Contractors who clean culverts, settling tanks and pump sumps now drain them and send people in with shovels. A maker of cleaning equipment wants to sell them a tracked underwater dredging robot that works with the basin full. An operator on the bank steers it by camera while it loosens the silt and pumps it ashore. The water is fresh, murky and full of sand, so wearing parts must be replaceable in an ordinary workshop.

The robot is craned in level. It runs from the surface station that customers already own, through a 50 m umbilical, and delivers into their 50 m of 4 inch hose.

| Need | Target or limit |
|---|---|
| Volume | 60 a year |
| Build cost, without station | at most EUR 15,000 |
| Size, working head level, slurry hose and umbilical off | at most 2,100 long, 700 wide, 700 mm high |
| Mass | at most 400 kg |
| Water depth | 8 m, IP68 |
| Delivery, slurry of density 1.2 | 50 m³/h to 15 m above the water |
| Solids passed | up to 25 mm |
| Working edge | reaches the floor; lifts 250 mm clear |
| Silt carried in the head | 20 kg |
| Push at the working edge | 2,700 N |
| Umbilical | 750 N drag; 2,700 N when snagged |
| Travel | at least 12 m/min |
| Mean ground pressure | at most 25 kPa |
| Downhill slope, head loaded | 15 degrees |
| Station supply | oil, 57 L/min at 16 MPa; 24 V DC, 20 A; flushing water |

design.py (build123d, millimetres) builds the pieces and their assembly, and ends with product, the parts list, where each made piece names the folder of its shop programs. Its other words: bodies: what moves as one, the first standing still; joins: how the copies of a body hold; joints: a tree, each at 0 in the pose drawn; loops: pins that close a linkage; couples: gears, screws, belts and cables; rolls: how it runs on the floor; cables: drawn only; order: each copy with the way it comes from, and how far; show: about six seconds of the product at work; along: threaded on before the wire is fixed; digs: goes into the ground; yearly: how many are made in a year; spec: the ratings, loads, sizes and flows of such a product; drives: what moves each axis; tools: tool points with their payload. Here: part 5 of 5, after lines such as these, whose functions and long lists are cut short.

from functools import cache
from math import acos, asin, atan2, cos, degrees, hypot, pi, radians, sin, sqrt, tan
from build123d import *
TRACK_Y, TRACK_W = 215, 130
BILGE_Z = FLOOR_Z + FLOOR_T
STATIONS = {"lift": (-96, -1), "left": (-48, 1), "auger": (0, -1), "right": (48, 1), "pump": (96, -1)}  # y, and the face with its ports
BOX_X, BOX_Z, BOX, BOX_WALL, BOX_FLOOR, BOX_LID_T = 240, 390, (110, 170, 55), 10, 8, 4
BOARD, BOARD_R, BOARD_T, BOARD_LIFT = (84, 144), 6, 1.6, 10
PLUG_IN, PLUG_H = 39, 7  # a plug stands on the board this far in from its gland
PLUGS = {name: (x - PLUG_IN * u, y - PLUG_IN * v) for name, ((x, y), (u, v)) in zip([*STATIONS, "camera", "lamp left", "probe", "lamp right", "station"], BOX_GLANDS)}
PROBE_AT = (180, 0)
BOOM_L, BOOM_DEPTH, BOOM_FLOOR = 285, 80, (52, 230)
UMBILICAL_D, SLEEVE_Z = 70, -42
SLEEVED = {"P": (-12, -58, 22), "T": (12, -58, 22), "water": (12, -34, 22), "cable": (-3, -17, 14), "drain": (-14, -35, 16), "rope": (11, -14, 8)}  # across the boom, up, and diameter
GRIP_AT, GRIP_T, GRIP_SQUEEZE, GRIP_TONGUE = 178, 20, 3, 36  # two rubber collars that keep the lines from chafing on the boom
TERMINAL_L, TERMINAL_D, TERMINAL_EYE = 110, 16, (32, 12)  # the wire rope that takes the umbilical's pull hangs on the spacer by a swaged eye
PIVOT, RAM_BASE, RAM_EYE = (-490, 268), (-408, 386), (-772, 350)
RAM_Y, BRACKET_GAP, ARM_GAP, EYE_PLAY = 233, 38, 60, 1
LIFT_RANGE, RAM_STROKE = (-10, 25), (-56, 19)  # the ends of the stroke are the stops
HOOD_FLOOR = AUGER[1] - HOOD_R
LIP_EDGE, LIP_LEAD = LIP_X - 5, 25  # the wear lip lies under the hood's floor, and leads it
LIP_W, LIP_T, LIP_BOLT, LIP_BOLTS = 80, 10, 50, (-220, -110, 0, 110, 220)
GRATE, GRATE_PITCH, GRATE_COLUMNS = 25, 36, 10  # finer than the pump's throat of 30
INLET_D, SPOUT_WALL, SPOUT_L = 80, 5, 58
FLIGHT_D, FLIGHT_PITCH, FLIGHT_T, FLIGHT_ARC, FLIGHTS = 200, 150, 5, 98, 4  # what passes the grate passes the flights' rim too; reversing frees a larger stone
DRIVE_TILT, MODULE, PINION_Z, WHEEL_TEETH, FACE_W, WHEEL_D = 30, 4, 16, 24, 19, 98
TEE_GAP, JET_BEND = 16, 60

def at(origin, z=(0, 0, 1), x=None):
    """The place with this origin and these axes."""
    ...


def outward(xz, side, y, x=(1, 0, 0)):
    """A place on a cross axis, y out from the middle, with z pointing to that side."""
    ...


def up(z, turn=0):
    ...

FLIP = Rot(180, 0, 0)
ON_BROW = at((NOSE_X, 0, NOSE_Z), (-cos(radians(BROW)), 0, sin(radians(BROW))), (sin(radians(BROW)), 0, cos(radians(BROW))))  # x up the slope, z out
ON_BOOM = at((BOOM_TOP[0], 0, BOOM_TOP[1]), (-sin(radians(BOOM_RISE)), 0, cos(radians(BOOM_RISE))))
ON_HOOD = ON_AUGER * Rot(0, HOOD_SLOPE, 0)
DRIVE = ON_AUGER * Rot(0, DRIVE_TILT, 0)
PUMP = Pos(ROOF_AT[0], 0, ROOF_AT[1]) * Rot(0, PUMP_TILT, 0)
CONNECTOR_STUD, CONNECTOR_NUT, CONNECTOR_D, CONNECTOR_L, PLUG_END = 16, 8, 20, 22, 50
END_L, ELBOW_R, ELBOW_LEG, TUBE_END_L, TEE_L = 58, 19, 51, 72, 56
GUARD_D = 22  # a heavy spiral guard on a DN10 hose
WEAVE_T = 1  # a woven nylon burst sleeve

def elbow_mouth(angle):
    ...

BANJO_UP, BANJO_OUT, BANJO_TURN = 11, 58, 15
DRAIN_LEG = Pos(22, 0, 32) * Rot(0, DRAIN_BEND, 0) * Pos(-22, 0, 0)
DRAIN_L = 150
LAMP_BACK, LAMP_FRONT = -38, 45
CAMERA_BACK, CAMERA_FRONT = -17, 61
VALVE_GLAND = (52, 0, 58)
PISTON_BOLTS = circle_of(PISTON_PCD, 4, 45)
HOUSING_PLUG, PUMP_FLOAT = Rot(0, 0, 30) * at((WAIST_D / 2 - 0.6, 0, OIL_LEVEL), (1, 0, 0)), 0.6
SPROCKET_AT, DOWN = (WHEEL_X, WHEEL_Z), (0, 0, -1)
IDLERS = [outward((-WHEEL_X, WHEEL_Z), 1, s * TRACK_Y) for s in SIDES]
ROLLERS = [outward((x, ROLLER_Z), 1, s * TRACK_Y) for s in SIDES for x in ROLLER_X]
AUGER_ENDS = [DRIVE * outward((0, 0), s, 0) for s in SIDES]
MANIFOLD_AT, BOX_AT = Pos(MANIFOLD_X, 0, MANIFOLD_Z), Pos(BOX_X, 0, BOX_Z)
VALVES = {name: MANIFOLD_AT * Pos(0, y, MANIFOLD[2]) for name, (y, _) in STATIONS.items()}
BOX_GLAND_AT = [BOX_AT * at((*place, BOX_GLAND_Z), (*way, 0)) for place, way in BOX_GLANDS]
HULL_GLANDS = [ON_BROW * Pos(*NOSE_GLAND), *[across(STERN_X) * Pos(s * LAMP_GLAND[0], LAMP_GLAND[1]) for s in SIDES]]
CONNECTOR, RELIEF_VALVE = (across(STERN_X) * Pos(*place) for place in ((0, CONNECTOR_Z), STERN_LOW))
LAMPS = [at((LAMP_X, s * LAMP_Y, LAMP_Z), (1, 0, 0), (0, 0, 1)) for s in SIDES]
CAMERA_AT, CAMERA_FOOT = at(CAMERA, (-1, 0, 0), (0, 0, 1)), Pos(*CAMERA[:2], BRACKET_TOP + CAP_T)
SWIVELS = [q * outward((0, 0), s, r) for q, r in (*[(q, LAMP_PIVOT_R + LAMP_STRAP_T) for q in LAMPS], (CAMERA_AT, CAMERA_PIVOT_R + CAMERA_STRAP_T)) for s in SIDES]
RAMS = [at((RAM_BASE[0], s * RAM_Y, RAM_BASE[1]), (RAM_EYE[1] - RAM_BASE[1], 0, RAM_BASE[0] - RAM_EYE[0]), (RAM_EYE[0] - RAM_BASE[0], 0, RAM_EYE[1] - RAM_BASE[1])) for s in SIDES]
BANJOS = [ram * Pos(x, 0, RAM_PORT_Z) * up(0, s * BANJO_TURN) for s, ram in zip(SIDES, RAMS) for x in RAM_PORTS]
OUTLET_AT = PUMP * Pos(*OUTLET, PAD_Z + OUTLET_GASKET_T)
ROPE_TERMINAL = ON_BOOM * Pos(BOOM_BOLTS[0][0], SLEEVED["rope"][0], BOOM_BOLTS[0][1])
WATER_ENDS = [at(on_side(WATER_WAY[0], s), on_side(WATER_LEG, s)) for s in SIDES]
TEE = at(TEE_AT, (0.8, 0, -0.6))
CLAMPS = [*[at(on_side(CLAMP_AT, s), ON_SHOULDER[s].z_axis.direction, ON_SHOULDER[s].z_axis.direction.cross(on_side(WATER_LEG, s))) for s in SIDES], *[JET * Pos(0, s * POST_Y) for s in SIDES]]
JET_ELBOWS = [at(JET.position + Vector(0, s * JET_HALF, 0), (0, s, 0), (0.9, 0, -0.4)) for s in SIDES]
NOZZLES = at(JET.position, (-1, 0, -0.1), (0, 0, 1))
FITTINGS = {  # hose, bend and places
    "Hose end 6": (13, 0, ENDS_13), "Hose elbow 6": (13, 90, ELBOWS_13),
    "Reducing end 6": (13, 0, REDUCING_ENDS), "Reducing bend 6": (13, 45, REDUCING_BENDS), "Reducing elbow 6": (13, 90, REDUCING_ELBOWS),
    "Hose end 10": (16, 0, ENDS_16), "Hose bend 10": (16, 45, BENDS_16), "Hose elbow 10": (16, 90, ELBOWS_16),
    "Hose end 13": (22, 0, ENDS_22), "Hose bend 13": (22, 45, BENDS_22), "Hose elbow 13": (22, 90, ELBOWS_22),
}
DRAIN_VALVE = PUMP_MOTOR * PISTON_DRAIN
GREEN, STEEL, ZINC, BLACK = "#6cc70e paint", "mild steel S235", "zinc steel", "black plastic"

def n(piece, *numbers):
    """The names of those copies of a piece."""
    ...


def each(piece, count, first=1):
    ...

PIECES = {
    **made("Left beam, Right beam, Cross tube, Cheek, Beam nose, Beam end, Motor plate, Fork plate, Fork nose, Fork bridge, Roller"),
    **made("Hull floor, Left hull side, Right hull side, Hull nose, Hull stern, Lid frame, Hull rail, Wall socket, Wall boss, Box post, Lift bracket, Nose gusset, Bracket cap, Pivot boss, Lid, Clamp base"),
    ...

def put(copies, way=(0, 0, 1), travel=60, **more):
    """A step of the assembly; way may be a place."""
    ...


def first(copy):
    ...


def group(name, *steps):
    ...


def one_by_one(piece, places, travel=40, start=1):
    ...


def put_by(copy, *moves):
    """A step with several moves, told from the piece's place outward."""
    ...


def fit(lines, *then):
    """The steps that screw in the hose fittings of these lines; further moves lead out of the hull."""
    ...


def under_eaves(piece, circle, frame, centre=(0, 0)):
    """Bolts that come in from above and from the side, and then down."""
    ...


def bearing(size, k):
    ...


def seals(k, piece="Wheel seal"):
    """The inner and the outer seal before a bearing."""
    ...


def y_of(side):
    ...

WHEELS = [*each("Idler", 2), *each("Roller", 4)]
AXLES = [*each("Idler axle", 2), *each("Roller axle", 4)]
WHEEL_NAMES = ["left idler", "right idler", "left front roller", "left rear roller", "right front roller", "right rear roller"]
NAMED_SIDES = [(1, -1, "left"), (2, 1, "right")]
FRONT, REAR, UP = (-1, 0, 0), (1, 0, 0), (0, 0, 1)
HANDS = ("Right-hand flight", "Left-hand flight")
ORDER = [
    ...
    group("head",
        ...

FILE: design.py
          group("pump",
                first("Pump housing-1"), put("Seal seat-1", PUMP * FLIP, 30), put("O-ring-1", PUMP * FLIP, 20), put("Pipe plug-2", PUMP * HOUSING_PLUG, 12),
                group("spindle", first("Pump shaft-1"), put(bearing(6007, 3), PUMP, 30), put("Inner ring 30205-1", PUMP * FLIP, 110)),
                put("Outer ring 30205-1", PUMP, 90), put("@spindle", PUMP, 170), put("Pump spacer-1", PUMP), put("Face seal-1", PUMP * FLIP), put("Impeller key-1", PUMP * at((0, 0, 0), REAR), 10), put("Volute-1", PUMP * FLIP, 70), put(each("Housing screw", 4), PUMP, 30),
                put("Impeller-1", PUMP * FLIP), put("Impeller washer-1", PUMP * FLIP, 30), put("Impeller bolt-1", PUMP * FLIP, 30)),
          put("Suction liner-1", PUMP), put_by("@pump", PUMP.z_axis.direction * 10, (70, 0, 0), PUMP.z_axis.direction * 300), put(each("Volute bolt", 5), PUMP, 40), put_by("Volute bolt-6", PUMP.z_axis.direction * 40, (0, -100, 0)),
          *fit("auger A", (0, -120, 0)), put("Outlet gasket-1", PUMP, 20), put("Outlet spigot-1", PUMP, 20), put(each("Outlet bolt", 4), PUMP, 30), put_by("Cam coupling-1", PUMP.z_axis.direction * 22, (0, 40, 0), PUMP.z_axis.direction * 250),
          put("Pump motor O-ring-1", PUMP, 20), put(["Pump motor-1", "Pump motor shaft-1"], PUMP),
          group("lock", first("Lock plate-1"), put("Lock valve-1", PUMP), put(each("Lock valve screw", 2), PUMP * FLIP, 20)),
          put("@lock", y_of(-1)), *under_eaves("Pump motor bolt", PISTON_BOLTS, PUMP),
          *fit("lock in, auger B, pump"), *fit("lock out right front, lock out right rear, lock out left front, lock out left rear", (0, -120, 0)), put("Drain valve-1", DRAIN_VALVE, 14)),
    *fit("nose out", (-40, 0, 0)), put("@head", FRONT, 200),
    *[step for k, s, side in NAMED_SIDES for step in (
        group(f"{side} ram", {"put": [f"Ram barrel-{k}", f"Ram rod-{k}"]}, put([f"Ram sleeve-{k}", f"Arm sleeve-{k + 2}"], y_of(s), 65)), put(f"@{side} ram", UP))],
    *[step for k, s, _ in NAMED_SIDES for step in (
        put([f"{piece} bolt-{k}" for piece in ("Pivot", "Arm", "Ram")], y_of(s), 105), put(n("Pin washer", k, k + 2, k + 4), y_of(-s), 26), put(n("Pin nut", k, k + 2, k + 4), y_of(-s), 24))],
    *one_by_one("Banjo", BANJOS, 12), put(each("Eye bolt", 2), ON_BROW, 16), put(each("Stern eye bolt", 2), REAR, 16), put("Umbilical plug-1", REAR, 14),
    put("Camera bracket-1"), put(each("Camera foot screw", 2)), put(["Camera-1", "Camera window-1"]),
    put(each("Lamp bracket", 2), REAR), put(each("Lamp bracket bolt", 2), REAR, 20), *[put([f"Lamp-{k}", f"Lamp glass-{k}"], REAR, 30) for k in (1, 2)],
    *one_by_one("Swivel bolt", SWIVELS, 14),
    *[put(f"Clamp half-{2 * k - 1}", CLAMPS[k - 1], 20) for k in (3, 4)],
    group("water", first("Tee-1"), *[step for k, s, _ in NAMED_SIDES for step in (put(f"Water tube-{k}", y_of(s), 20), put(f"Tube hose end-{k}", WATER_ENDS[k - 1], 20), put(f"Clamp half-{2 * k - 1}", CLAMPS[k - 1] * FLIP, 20))]),
    put("@water"),
    group("jet bar", first("Jet bar-1"), put(each("Jet nozzle", 2), NOZZLES, 10), *one_by_one("Tube hose elbow", JET_ELBOWS, 20)), put("@jet bar", ON_HOOD),
    *[step for k, c in enumerate(CLAMPS, 1) for step in (put(f"Clamp half-{2 * k}", c, 20), put(f"Clamp cover-{k}", c, 20), put(n("Clamp bolt", 2 * k - 1, 2 * k), c, 45))],
    group("rope", first("Boom spacer-1"), put("Rope terminal-1", y_of(1), 30)), put("@rope", ON_BOOM), *one_by_one("Umbilical grip", [ON_BOOM] * 2, 90), put("Boom cover-1", ON_BOOM), *[put([f"Spacer bolt-{k}", *n("Cover bolt", 2 * k - 1, 2 * k)], y_of(s), 20) for k, s, _ in NAMED_SIDES],
    put("Lid gasket-1"), put("Lid-1"), put(each("Lid washer", 18), UP, 10), put(each("Lid bolt", 18), UP, 25),
    put(["Remote case-1", "Remote panel-1", *each("Remote hoop", 2), "Remote rail-1", *each("Remote lever", 4), "Monitor-1", "Screen-1", "Strap-1", *each("Strap ring", 2), "Strap buckle-1"]),
]


def joined(how, base, *copies):
    return [[copy, base, how] for copy in copies]


JOINS = [
    # MAG fillet welds; the hull's are continuous and watertight. Each fork and the cap rings are welded with their sleeve, axle or shaft in place.
    # Screws without a lock nut or spring washer are set in threadlocker, which also seals the four that go through the volute's roof.
    # The pinion is keyed and set in retaining compound. Each bearing of the head has one ring pressed and the other a push fit, so that no press load crosses its balls.
    *[join for k, _, side in NAMED_SIDES for join in (
        *joined("weld", f"{side.title()} beam-1", f"Beam wall-{k}", f"Beam nose-{k}", f"Beam end-{k}"), *joined("weld", f"Beam wall-{k}", *each("Cross tube", 2), f"Beam nose-{k}", f"Beam end-{k}"),
        *joined("weld", f"Cheek-{k}", *each("Cross tube", 2)), *joined("weld", f"Beam end-{k}", f"Motor plate-{k}"),
        *joined("weld", f"Fork bridge-{k}", *n("Fork plate", 2 * k - 1, 2 * k), *n("Fork nose", 2 * k - 1, 2 * k), f"Tension screw-{k}"), *[[f"Fork nose-{i}", f"Fork plate-{i}", "weld"] for i in (2 * k - 1, 2 * k)],
        *joined("weld", f"Sprocket hub-{k}", f"Sprocket-{k}"),
        *joined("weld", f"{side.title()} hull side-1", "Hull floor-1", "Hull nose-1", "Hull stern-1", "Lid frame-1", f"Clamp base-{k}"),
        *[join for base in ("Hull nose-1", f"Pivot boss-{k}", f"Bracket cap-{k}") for join in joined("weld", base, *n("Lift bracket", 2 * k - 1, 2 * k))],
        *joined("weld", f"{side.title()} boom side-1", "Boom floor-1", "Tail tray-1", "Hull stern-1"),
        *joined("weld", f"{side.title()} duct wall-1", "Hood-1", "Duct floor-1", "Duct back-1", "Duct roof-1"), *joined("weld", f"Head side-{k}", "Hood-1", f"Cap ring-{k}"),
        *joined("weld", f"Auger tube-{k}", *n("Auger end", 2 * k - 1, 2 * k), *each(HANDS[k - 1], FLIGHTS)),
        *joined("press", f"Pivot boss-{k}", *n("Pivot bush", 2 * k - 1, 2 * k)),
        *joined("press", f"Bearing cap-{k}", f"Outer ring 6204-{12 + k}", *seals(12 + k)), *joined("press", "Auger shaft-1", f"Seal sleeve-{12 + k}"),
        *joined("press", f"Gear cover-{k}", *seals(k, "Gear seal")), *joined("press", "Gear sleeve-1", f"Inner ring 6007-{k}", f"Gear shield-{k}"),
        *joined("press", "Quill-1", f"Inner ring 6208-{k}"),
        *joined("crimp", f"Water tube-{k}", "Tee-1", f"Tube hose end-{k}"), *joined("crimp", "Jet bar-1", f"Tube hose elbow-{k}"),
        *joined("clamp", f"Water tube-{k}", *n("Clamp half", 2 * k - 1, 2 * k)), *joined("clamp", "Jet bar-1", *n("Clamp half", 2 * k + 3, 2 * k + 4)))],
    *joined("weld", "Hull floor-1", "Hull nose-1", "Hull stern-1", *each("Hull rail", 2), *each("Wall socket", 4, 8), *n("Wall boss", 5, 6), *each("Box post", 4), *each("Nose gusset", 2)),
    *joined("weld", "Hull nose-1", "Lid frame-1", *each("Nose gusset", 2), *each("Wall socket", 7), *n("Wall boss", 1, 2)),
    *joined("weld", "Hull stern-1", "Lid frame-1", "Tail tray-1", *each("Wall socket", 3, 12), *n("Wall boss", 3, 4)),
    *joined("weld", "Hood-1", "Duct floor-1", "Duct roof-1", *each("Lift arm", 4), *each("Drive foot", 2), *each("Jet post", 2)),
    *joined("weld", "Duct back-1", "Duct floor-1", "Duct roof-1"), *joined("weld", "Duct roof-1", "Suction spout-1"), *joined("weld", "Jet bar-1", *each("Jet nozzle", 2)),
    *[join for i, (wheel, axle_copy) in enumerate(zip(WHEELS, AXLES)) for k in (2 * i + 1, 2 * i + 2) for join in (
        *joined("press", wheel, f"Outer ring 6204-{k}", *seals(k)), *joined("press", axle_copy, f"Inner ring 6204-{k}", f"Seal sleeve-{k}", f"Wheel shield-{k}"))],
    *joined("glue", "Quill-1", "Bevel pinion-1"), *joined("linked", "Boom spacer-1", "Rope terminal-1"),
    *joined("press", "Pump housing-1", "Seal seat-1"), *joined("press", "Pump shaft-1", "Face seal-1", "Inner ring 30205-1", "Inner ring 6007-3"),
    *joined("glue", "Hull floor-1", "Leak probe-1"), *joined("rests", "Lid-1", "Remote case-1"),
]


BODIES = {
    "frame": ["Hull floor-1"],
    **{f"{side} sprocket": [f"{piece}-{k}" for piece in ("Sprocket", "Sprocket hub", "Track motor shaft", "Hub washer", "Castle nut", "Split pin")] for k, _, side in NAMED_SIDES},
    **{name: [WHEELS[i], *n("Outer ring 6204", 2 * i + 1, 2 * i + 2), *seals(2 * i + 1), *seals(2 * i + 2)] for i, name in enumerate(WHEEL_NAMES)},
    "head": [
        *[f"{piece}-1" for piece in ("Hood", "Duct floor", "Left duct wall", "Right duct wall", "Duct back", "Cleanout gasket", "Cleanout cover", "Duct roof", "Suction spout", "Scraper lip",
                                     "Gear case", "Purge nipple", "Case O-ring", "Auger motor O-ring", "Pump motor O-ring", "Outlet spigot", "Quill spacer", "Drive plate", "Auger motor", "Suction liner",
                                     "Volute", "Pump housing", "O-ring", "Seal seat", "Outer ring 30205", "Pump spacer", "Pump motor", "Lock plate", "Lock valve", "Outlet gasket", "Cam coupling", "Drain valve", "Jet bar")],
        *[copy for piece, count in {"Head side": 2, "Cap ring": 2, "Lift arm": 4, "Drive foot": 2, "Jet post": 2, "Lip screw": 5, "Pivot bolt": 2, "Arm bolt": 2, "Arm sleeve": 4, "Pin washer": 4, "Pin nut": 4, "Gear cover": 2, "Outer ring 6007": 3, "Gear seal": 4, "Cover O-ring": 2, "Cleanout bolt": 4, "Spring washer": 2,
                                    "Gear cover screw": 8, "Gear case screw": 4, "Drive bolt": 4, "Auger motor screw": 2, "Bearing cap": 2, "Cap screw": 8, "Volute bolt": 6, "Housing screw": 4, "Outer ring 6208": 2, "Pump motor bolt": 4,
                                    "Lock valve screw": 2, "Outlet bolt": 4, "Jet nozzle": 2, "Tube hose elbow": 2}.items() for copy in each(piece, count)],
        "Pipe plug-2", *n("Outer ring 6204", 13, 14), *seals(13), *seals(14), *each("Clamp half", 4, 5), *n("Clamp cover", 3, 4), *each("Clamp bolt", 4, 5), *[step["put"][0] for step in fit("lock, auger, pump")]],
    **{f"{side} barrel": [f"Ram barrel-{k}", *n("Banjo", 2 * k - 1, 2 * k)] for k, _, side in NAMED_SIDES},
    **{f"{side} rod": [f"Ram rod-{k}"] for k, _, side in NAMED_SIDES},
    "auger": ["Auger shaft-1", "Gear sleeve-1", *each("Gear shield", 2), *each("Wheel key", 2), "Bevel wheel-1", "Wheel shim-1", *each("Inner ring 6007", 2), *each("Auger tube", 2), *each("Auger end", 4), *each(HANDS[0], FLIGHTS), *each(HANDS[1], FLIGHTS),
              *n("Inner ring 6204", 13, 14), *n("Seal sleeve", 13, 14)],
    "pinion": ["Quill-1", "Pinion key-1", "Bevel pinion-1", "Pinion shim-1", *each("Inner ring 6208", 2), "Auger motor shaft-1"],
    "impeller": ["Pump shaft-1", "Face seal-1", "Impeller-1", "Impeller key-1", "Impeller washer-1", "Impeller bolt-1", "Inner ring 30205-1", "Inner ring 6007-3", "Pump motor shaft-1"],
}


def hinge(name, on, moves, place, **more):
    return {"name": name, "type": "hinge", "on": on, "moves": moves, "at": list(place.position), "axis": list(place.z_axis.direction), **more}


JOINTS = [
    *[hinge(f"{side} track", "frame", f"{side} sprocket", outward(SPROCKET_AT, -1, -s * TRACK_Y)) for _, s, side in NAMED_SIDES],
    *[hinge(name, "frame", name, place * FLIP) for name, place in zip(WHEEL_NAMES, IDLERS + ROLLERS)],
    hinge("lift", "frame", "head", outward(PIVOT, 1, 0), range=list(LIFT_RANGE)),
    *[hinge(f"{side} ram swing", "frame", f"{side} barrel", outward(RAM_BASE, 1, s * RAM_Y)) for _, s, side in NAMED_SIDES],
    *[{"name": f"{side} ram", "type": "slide", "on": f"{side} barrel", "moves": f"{side} rod", "at": list(RAMS[k - 1].position), "axis": list(RAMS[k - 1].x_axis.direction)} for k, _, side in NAMED_SIDES],
    hinge("auger", "head", "auger", AUGER_ENDS[0]),
    hinge("pinion", "head", "pinion", DRIVE),
    hinge("impeller", "head", "impeller", PUMP * FLIP),
]

# ---------------------------------------------------------------- hoses and cables

# Where a hose or cable ends; z points along it
MOUTHS = {
    **{name: place * (elbow_mouth(bend) if bend else up(END_L)) for _, bend, places in FITTINGS.values() for name, place in places.items()},
    **{f"banjo {name}": place * at((BANJO_OUT, 0, BANJO_UP), (1, 0, 0)) for name, place in zip(("left rear", "left front", "right rear", "right front"), BANJOS)},
    **{f"water {side}": WATER_ENDS[k - 1] * up(TUBE_END_L) for k, _, side in NAMED_SIDES},
    **{f"jets {side}": JET_ELBOWS[k - 1] * elbow_mouth(JET_BEND) for k, _, side in NAMED_SIDES},
    "tee": TEE * up(TEE_L),
    "drain valve": DRAIN_VALVE * DRAIN_LEG * up(DRAIN_L),
    **{f"valve {name}": place * at(VALVE_GLAND, (1, 0, 0)) for name, place in VALVES.items()},
    "umbilical plug": CONNECTOR * up(PLUG_END),
    "connector": CONNECTOR * up(-CONNECTOR_STUD) * FLIP,
    **{f"lamp {side}": LAMPS[k - 1] * Pos(-22, 0, LAMP_BACK - 12) * FLIP for k, _, side in NAMED_SIDES},
    "camera": CAMERA_AT * up(CAMERA_BACK - 14) * FLIP,
    "probe": Pos(*PROBE_AT, BILGE_Z + 20),
    **{f"sleeve {line}": ON_BOOM * at((BOOM_L + 10, y, z), (-1, 0, 0)) for line, (y, z, _) in SLEEVED.items()},
    "rope terminal": ROPE_TERMINAL * at((TERMINAL_L, 0, 0), (1, 0, 0)),
    "sleeve": ON_BOOM * at((BOOM_L + 10, 0, SLEEVE_Z), (1, 0, 0)),
}
GRIPPED = {line: ON_BOOM * at((GRIP_AT - 6, y, z), (1, 0, 0)) for line, (y, z, _) in SLEEVED.items()}
GLANDS = {**dict(zip(PLUGS, BOX_GLAND_AT)), **dict(zip(("nose", "stern left", "stern right"), HULL_GLANDS))}


def inward(gland):
    """The points at which a cable goes in through a gland."""
    return [(GLANDS[gland] * up(z) * FLIP) for z in (26, -11)]


def to_board(name):
    """In through the box's gland, and down to the plug."""
    return [*inward(name), at((BOX_AT * Pos(*PLUGS[name], BOX_FLOOR + BOARD_LIFT + BOARD_T + PLUG_H)).position, Vector(0, 0, -1) - GLANDS[name].z_axis.direction)]


def line(d, *way, finish="black rubber"):
    """A hose or cable from mouth to mouth, through points (x, y, z) or places; the name of a body carries what follows it."""
    body, stops = "frame", []
    for item in way:
        if isinstance(item, str) and item in BODIES:
            body = item
        elif isinstance(item, str):
            sign, depth = -1 if stops else 1, 8 if d > 10 else 0.5
            stops += [(body, (MOUTHS[item] * up(z)).position, MOUTHS[item].z_axis.direction * sign) for z in (-depth, 2)[::sign]]
        else:
            stops.append((body, item.position, item.z_axis.direction) if isinstance(item, Location) else (body, Vector(item), None))
    through = []
    for k, (body, here, heading) in enumerate(stops):
        if heading is None:
            behind, ahead = here - stops[k - 1][1], stops[k + 1][1] - here
            heading = (behind.normalized() * ahead.length + ahead.normalized() * behind.length).normalized()
        through.append([body, [round(v, 2) for v in here], [round(v, 4) for v in heading]])
    return {"d": d, "finish": finish, "through": through}


def sided(side, *points):
    return [(x, -side * y, z) for x, y, z in points]


def in_sleeve(hose):
    """A hose and its woven sleeve, which takes the wear and holds back a jet of oil."""
    return [hose, {**hose, "d": hose["d"] + 2 * WEAVE_T, "finish": "black fabric", "through": hose["through"][1:-1]}]


ARCH = line(16, "nose out auger A", at((-289, 27, 569), (-0.58, -0.05, 0.82)), "head", at((-520, 3, 559), (-0.64, 0, -0.75)), "auger A")
CABLES = [
    # Oil from the stern to the valves, and from there to the tracks and the nose. Each hose lies in a bow, which takes up the tolerances of its length and of the welded sockets
    line(22, "stern in P", at((251, -155, 375), (-0.55, -0.65, -0.25)), at((182, -187, 356), (-1.05, 0, -0.2)), "gallery P"),
    line(22, "stern in T", at((247, 159, 375), (-0.55, 0.65, -0.25)), at((161, 194, 359), (-1, -0.1, -0.1)), "gallery T"),
    *[line(13, f"manifold {side} A", at((206, s * 124, 348), (0.15, s * 0.65, 0)), at((254, s * 168, 351), (1.05, s * 0.1, 0.05)), f"floor in {side} A") for _, s, side in NAMED_SIDES],
    *[line(13, f"manifold {side} B", at((266, s * 204, 315), (0.7, s * 0.5, 0.4)), f"floor in {side} B") for _, s, side in NAMED_SIDES],
    *[line(13, f"floor out {side} A", at((145, s * 54, 216), (-0.8, s * 0.25, -0.6)), at((137, s * 88, 149), (0.6, s * 0.3, -0.7)), f"track motor {side} A") for _, s, side in NAMED_SIDES],
    *[line(13, f"floor out {side} B", *sided(s, (180, -80, 244), (148, -86, 230), (126, -100, 201), (126, -116, 167), (151, -129, 138)), f"track motor {side} B") for _, s, side in NAMED_SIDES],
    line(13, "manifold lift A", at((-99, -234, 364), (-0.95, 0.2, 0.15)), "nose in lift A"),
    line(13, "manifold lift B", at((-66, -220, 333), (-0.9, -0.25, 0.3)), at((-137, -182, 325), (-0.25, 0.95, -0.5)), "nose in lift B"),
    line(16, "manifold auger B", at((-24, 102, 319), (0.05, 1, 0.05)), at((-37, 149, 324), (-0.6, 0.9, 0.25)), at((-152, 122, 356), (-0.25, -1, -0.15)), "nose in auger B"),
    line(16, "manifold pump A", at((-45, 221, 354), (-0.6, 0.8, 0.2)), at((-100, 246, 372), (-1.15, -0.1, 0.3)), at((-141, 226, 382), (-0.8, -0.85, 0.2)), "nose in pump A"),
    line(16, "manifold auger A", at((-17, 137, 377), (0.1, 1.05, 0.25)), at((-34, 189, 400), (-0.7, 0.65, 0.5)), at((-91, 202, 426), (-0.9, -0.25, 0.3)),
         at((-141, 147, 429), (-0.15, -0.95, -0.15)), "nose in auger A"),
    line(16, "manifold pump B", at((-112, -10, 313), (-0.45, 0.75, -0.2)), "nose in pump B"),
    # the pump motor's case drain passes the manifold by, and has a hose of its own to the tank
    line(16, "nose in drain", at((72, -241, 352), (1.05, 0.2, -0.45)), "stern in drain"),
    # From the nose to the head; all lie clear of the slurry hose's way up from the outlet, and only the pump's feed leans on it when the head is raised.
    # The loops of the pump's feed and return are widened, and the feed's ends turned into its loop, so that both keep their least radius over the lift's range
    ARCH, {**ARCH, "d": GUARD_D, "finish": BLACK, "through": ARCH["through"][1:-1]},
    line(22, "nose out auger B", "head", at((-405, -71, 248), (-0.65, -0.75, -0.1)), at((-534, -171, 282), (-1.05, -0.1, 0.35)), "auger B"),
    *in_sleeve(line(22, "nose out pump A", at((-352, 209, 539), (-0.8, 0.55, 0.2)), at((-464, 245, 527), (-0.95, -0.05, -0.35)), at((-530, 212, 485), (-0.45, -0.7, -0.55)), "head",
         at((-521, 123, 445), (0.6, -0.8, -0.1)), "pump A")),
    *in_sleeve(line(22, "nose out pump B", at((-268, -16, 211), (-0.6, -0.8, 0)), "head", at((-357, -92, 289), (-0.55, -0.1, 0.85)), "pump B")),
    line(16, "nose out drain", at((-454, -163, 392), (-0.5, -0.25, -0.75)), "head", at((-665, -175, 329), (-0.85, 0.45, 0.55)), "drain valve"),
    # The lift's hoses hang in a loop by the pivot: 265 mm of hose, between mouths that are 172 to 221 apart over the range
    *in_sleeve(line(13, "nose out lift A", at((-404, -118, 251), (-0.9, -0.2, 0.2)), "head", "lock in A")),
    *in_sleeve(line(13, "nose out lift B", "head", at((-414, -98, 262), (-0.9, -0.3, 0.25)), "lock in B")),
    # From the lock valve to the rams; should one burst, the valve in its banjo holds the head. The left loops are widened so that they keep their least radius
    line(13, "left barrel", "banjo left rear", at((-581, -221, 435), (-0.85, -0.4, 0.4)), at((-618, -233, 450), (-0.8, -0.1, 0.35)), at((-666, -211, 467), (-0.7, 0.9, 0.1)),
         at((-677, -179, 468), (0, 1, 0)), at((-650, -132, 458), (0.8, 0.45, -0.25)), "head", "lock out left rear"),
    line(13, "left barrel", "banjo left front", at((-736, -189, 407), (-0.8, 0.75, -0.1)), at((-749, -111, 408), (0.5, 0.9, 0.15)), "head", at((-666, -85, 437), (1, -0.35, 0.4)), "lock out left front"),
    line(13, "head", "lock out right rear", at((-687, -110, 358), (0.1, 0.3, -1.1)), at((-654, -21, 280), (0.05, 1, -0.1)), at((-673, 86, 296), (-0.1, 0.8, 0.3)), "right barrel",
         at((-641, 182, 400), (0.6, 0.4, 0.75)), "banjo right rear"),
    line(13, "head", "lock out right front", at((-688, -88, 378), (-0.25, 0.25, -1)), at((-664, -24, 296), (0.1, 0.95, -0.25)), at((-668, 68, 313), (-0.35, 0.75, 0.4)), "right barrel",
         at((-734, 152, 379), (-0.2, 0.8, 0.55)), "banjo right front"),
    # flushing water, outside the arms
    *[line(22, f"water {side}", *sided(s, (-370, -272, 431), (-433, -302, 361)), "head", *sided(s, (-527, -304, 285), (-635, -291, 322)), f"jets {side}") for _, s, side in NAMED_SIDES],
    # The umbilical: pressure, return, case drain, water, the electric cable and a plastic-coated stainless wire rope go through the boom into one sleeve.
    # The lines are seized to the rope at each metre, with 3% of slack, so that the rope alone is pulled; it also hauls a stalled robot out.
    # In it the pressure hose widens to DN19 and the return to DN25. It is 50 m long and only its start is drawn
    line(22, "stern out P", at((519, -72, 482), (0.2, 0.2, 1)), at((609, -29, 527), (0.8, 0.35, -0.45)), at((645, -16, 478), (0.2, 0, -1)), at((745, -17, 424), (1.05, 0, 0.35)), GRIPPED["P"], "sleeve P"),
    line(22, "stern out T", at((550, 51, 403), (0.75, -0.25, -0.2)), at((648, 11, 387), (1.1, -0.2, 0.1)), at((755, 11, 428), (0.9, 0, 0.35)), GRIPPED["T"], "sleeve T"),
    line(16, "stern out drain", at((546, -77, 350), (0.55, 0.65, 0.35)), at((709, 0, 427), (0.85, -0.1, 0.4)), GRIPPED["drain"], "sleeve drain"),
    line(22, "tee", at((531, -4, 403), (0.95, -0.05, -0.5)), at((596, 6, 398), (0.9, 0.3, 0.35)), at((637, 18, 413), (0.95, 0.15, 0.15)), at((690, 17, 428), (0.8, 0.05, 0.4)), GRIPPED["water"], "sleeve water"),
    line(14, "umbilical plug", at((493, -16, 401), (0.55, -0.3, -0.7)), at((590, -9, 373), (0.9, 0.25, 0.45)), at((647, 1, 419), (1, 0, 0.55)), at((757, -6, 470), (0.85, -0.05, 0.55)), GRIPPED["cable"], "sleeve cable"),
    line(8, "rope terminal", GRIPPED["rope"], "sleeve rope", finish=BLACK),
    line(UMBILICAL_D, "sleeve", (1042, 36, 519), (1075, 165, 445), (945, 322, 352), (789, 520, 165), at((560, 660, UMBILICAL_D / 2), FRONT), finish="black fabric"),
    # electric leads; their crimped contacts pass the glands, and are then pushed into the plugs' housings
    line(8, "connector", *to_board("station")),
    *[line(6, f"valve {name}", *to_board(name)) for name in STATIONS],
    line(6, "camera", (-290, -185, 466), (-264, -153, 450), *inward("nose"), (-157, -174, 397), (-20, -215, 392), (120, -160, 395), (185, -154, 420), (228, -140, 428), *to_board("camera")),
    *[line(6, f"lamp {side}", *sided(s, (433, -172, 404), (431, -179, 387), (429, -183, 377)), *inward(f"stern {side}"), *sided(s, (322, -184, 380), (278, -158, 421)), *to_board(f"lamp {side}")) for _, s, side in NAMED_SIDES],
    line(6, "probe", (190, 45, 368), (205, 128, 392), (226, 142, 424), *to_board("probe")),
]

product = {
    "name": "Tracked underwater dredging robot",
    "yearly": 60,
    "pieces": PIECES,
    "bodies": BODIES,
    "joins": JOINS,
    "joints": JOINTS,
    "loops": [{"between": [f"{side} rod", "head"], "at": [RAM_EYE[0], s * RAM_Y, RAM_EYE[1]], "axis": [0, 1, 0]} for _, s, side in NAMED_SIDES],
    "couples": [
        *[{"follows": name, "drive": f"{side} track", "between": [wheel, f"Sprocket-{k}"], "belt": f"Track-{k}"} for k, _, side in NAMED_SIDES for name, wheel in zip(WHEEL_NAMES, WHEELS) if name.startswith(side)],
        {"follows": "pinion", "drive": "auger", "ratio": WHEEL_TEETH / PINION_Z, "between": ["Bevel pinion-1", "Bevel wheel-1"]},
    ],
    "rolls": {"along": [-1, 0, 0], "wheels": [[f"{side} track", f"Sprocket-{k}"] for k, _, side in NAMED_SIDES]},
    # Orbital motors give displacement x pressure / 2 pi x 0.85, and their reliefs set the peaks: 11 MPa on the tracks, 5.2 MPa on the auger.
    # Both rams pull, 12 kN each on a lever of 97 to 134 mm; only the left one is named
    # The valves meter the station's 57 L/min: at work 40 go to the pump (2,400 r/min), 12 to the auger (50 r/min), 3 to the tracks (4 m/min) and 2 to the lift.
    # With warm oil the umbilical, valve and branch hoses take 2.3 of the 16 MPa; the 13.7 left give the 16 cm3 piston motor 32 N m at an efficiency of 0.92.
    # In slurry of density 1.2 the impeller then gives 26 m (3 bar) when shut, and 23 m at 60 m3/h for 28 N m; 50 m of 4 inch hose take 2.2 m of that.
    "drives": [
        *[{"joint": f"{side} track", "by": [f"Track motor-{k}", f"Track motor shaft-{k}"], "rated": 320, "peak": 370, "speed": 138} for k, _, side in NAMED_SIDES],
        {"joint": "lift", "by": ["Ram barrel-1", "Ram rod-1"], "rated": 1800, "peak": 2300, "speed": 9, "brake": True},
        {"joint": "auger", "by": ["Auger motor-1", "Auger motor shaft-1"], "rated": 150, "peak": 160, "speed": 600},
        {"joint": "impeller", "by": ["Pump motor-1", "Pump motor shaft-1"], "rated": 32, "peak": 34, "speed": 15000},
    ],
    "tools": [{"on": "Scraper lip-1", "at": [LIP_EDGE, 0, HOOD_FLOOR - LIP_T], "payload_kg": 20}],
    "digs": ["Scraper lip-1", "Hood-1", *each("Head side", 2)],
    # Supply rails. The surface station (380 V, 18 kW, 57 L/min at 16 MPa) is a cabinet of its own.
    #   24 V: from the station's 20 A DC supply, set to 25.5 V, by two 4 mm2 cores 50 m long to the connector in the stern, whose leads go to the board's plug and 10 A fuse.
    #     At most 6.3 A is drawn, which leaves 22.7 V.
    #   5 V, 0.1 A: from the board's regulator, for the controller, the RS-485 driver and the leak probe.
    # Each valve (lift, left, auger, right, pump) has a 6 mm lead from its own plug, and a shunt by which the controller holds its current.
    #   Each of the nine 1 A coils has a pulsed 12 A switch and a diode; at 100 C a coil needs 18 V.
    #   The valves feed the rams, the track motors, the auger motor and the pump motor by the hoses; the counterbalance valve on the head is the lift's brake.
    # Two lamps, 0.5 A each, have a 1 A fuse each and share a tenth switch. The camera takes 0.2 A through a 0.5 A fuse, and its video goes up the cable's coax.
    #   The leak probe has an analogue input.
    # The remote's stop button, or loss of its radio, drops the station's contactor and the 24 V: the pump stops and all spools spring to centre.
    "cables": CABLES,
    "order": ORDER,
    "show": [
        {"move": {"lift": LIFT_RANGE[1]}, "seconds": 1.2},
        {"move": {"lift": -7.5, "auger": 360, "impeller": 1080}, "seconds": 1.6},
        {"move": {"roll": 400, "auger": 1440, "impeller": 5400}, "seconds": 2.6, "steady": True},
        {"move": {"lift": 0, "auger": 1800, "impeller": 6480}, "seconds": 1},
    ],
    "spec": {
        "grams": 385000,
        "volts": 24,
        "ip": 68,
        "loads": [
            {"in": "Manifold-1", "bar": 160},
            {"joint": "lift", "newton_metres": 2300},
            {"joint": "auger", "newton_metres": 160},
            {"on": "Scraper lip-1", "newtons": 2700, "way": [1, 0, 0]},  # the push asked for; under water the tracks slip first
            {"on": "Boom cover-1", "newtons": 750, "way": [1, 0, 0]},  # the drag of the umbilical
            {"on": "Rope terminal-1", "newtons": 2700, "way": [1, 0, 0]},  # the tracks' pull on a snagged umbilical
            {"on": "Eye bolt-1", "newtons": 1550, "way": [0, 0, 1]},  # a front eye's share of the hanging robot
        ],
        "flows": [{"of": "water", "bar": 3, "in": list((PUMP * up(10 - SPOUT_L)).position), "out": list((OUTLET_AT * up(170)).position), "bore": GRATE}],
    },
}
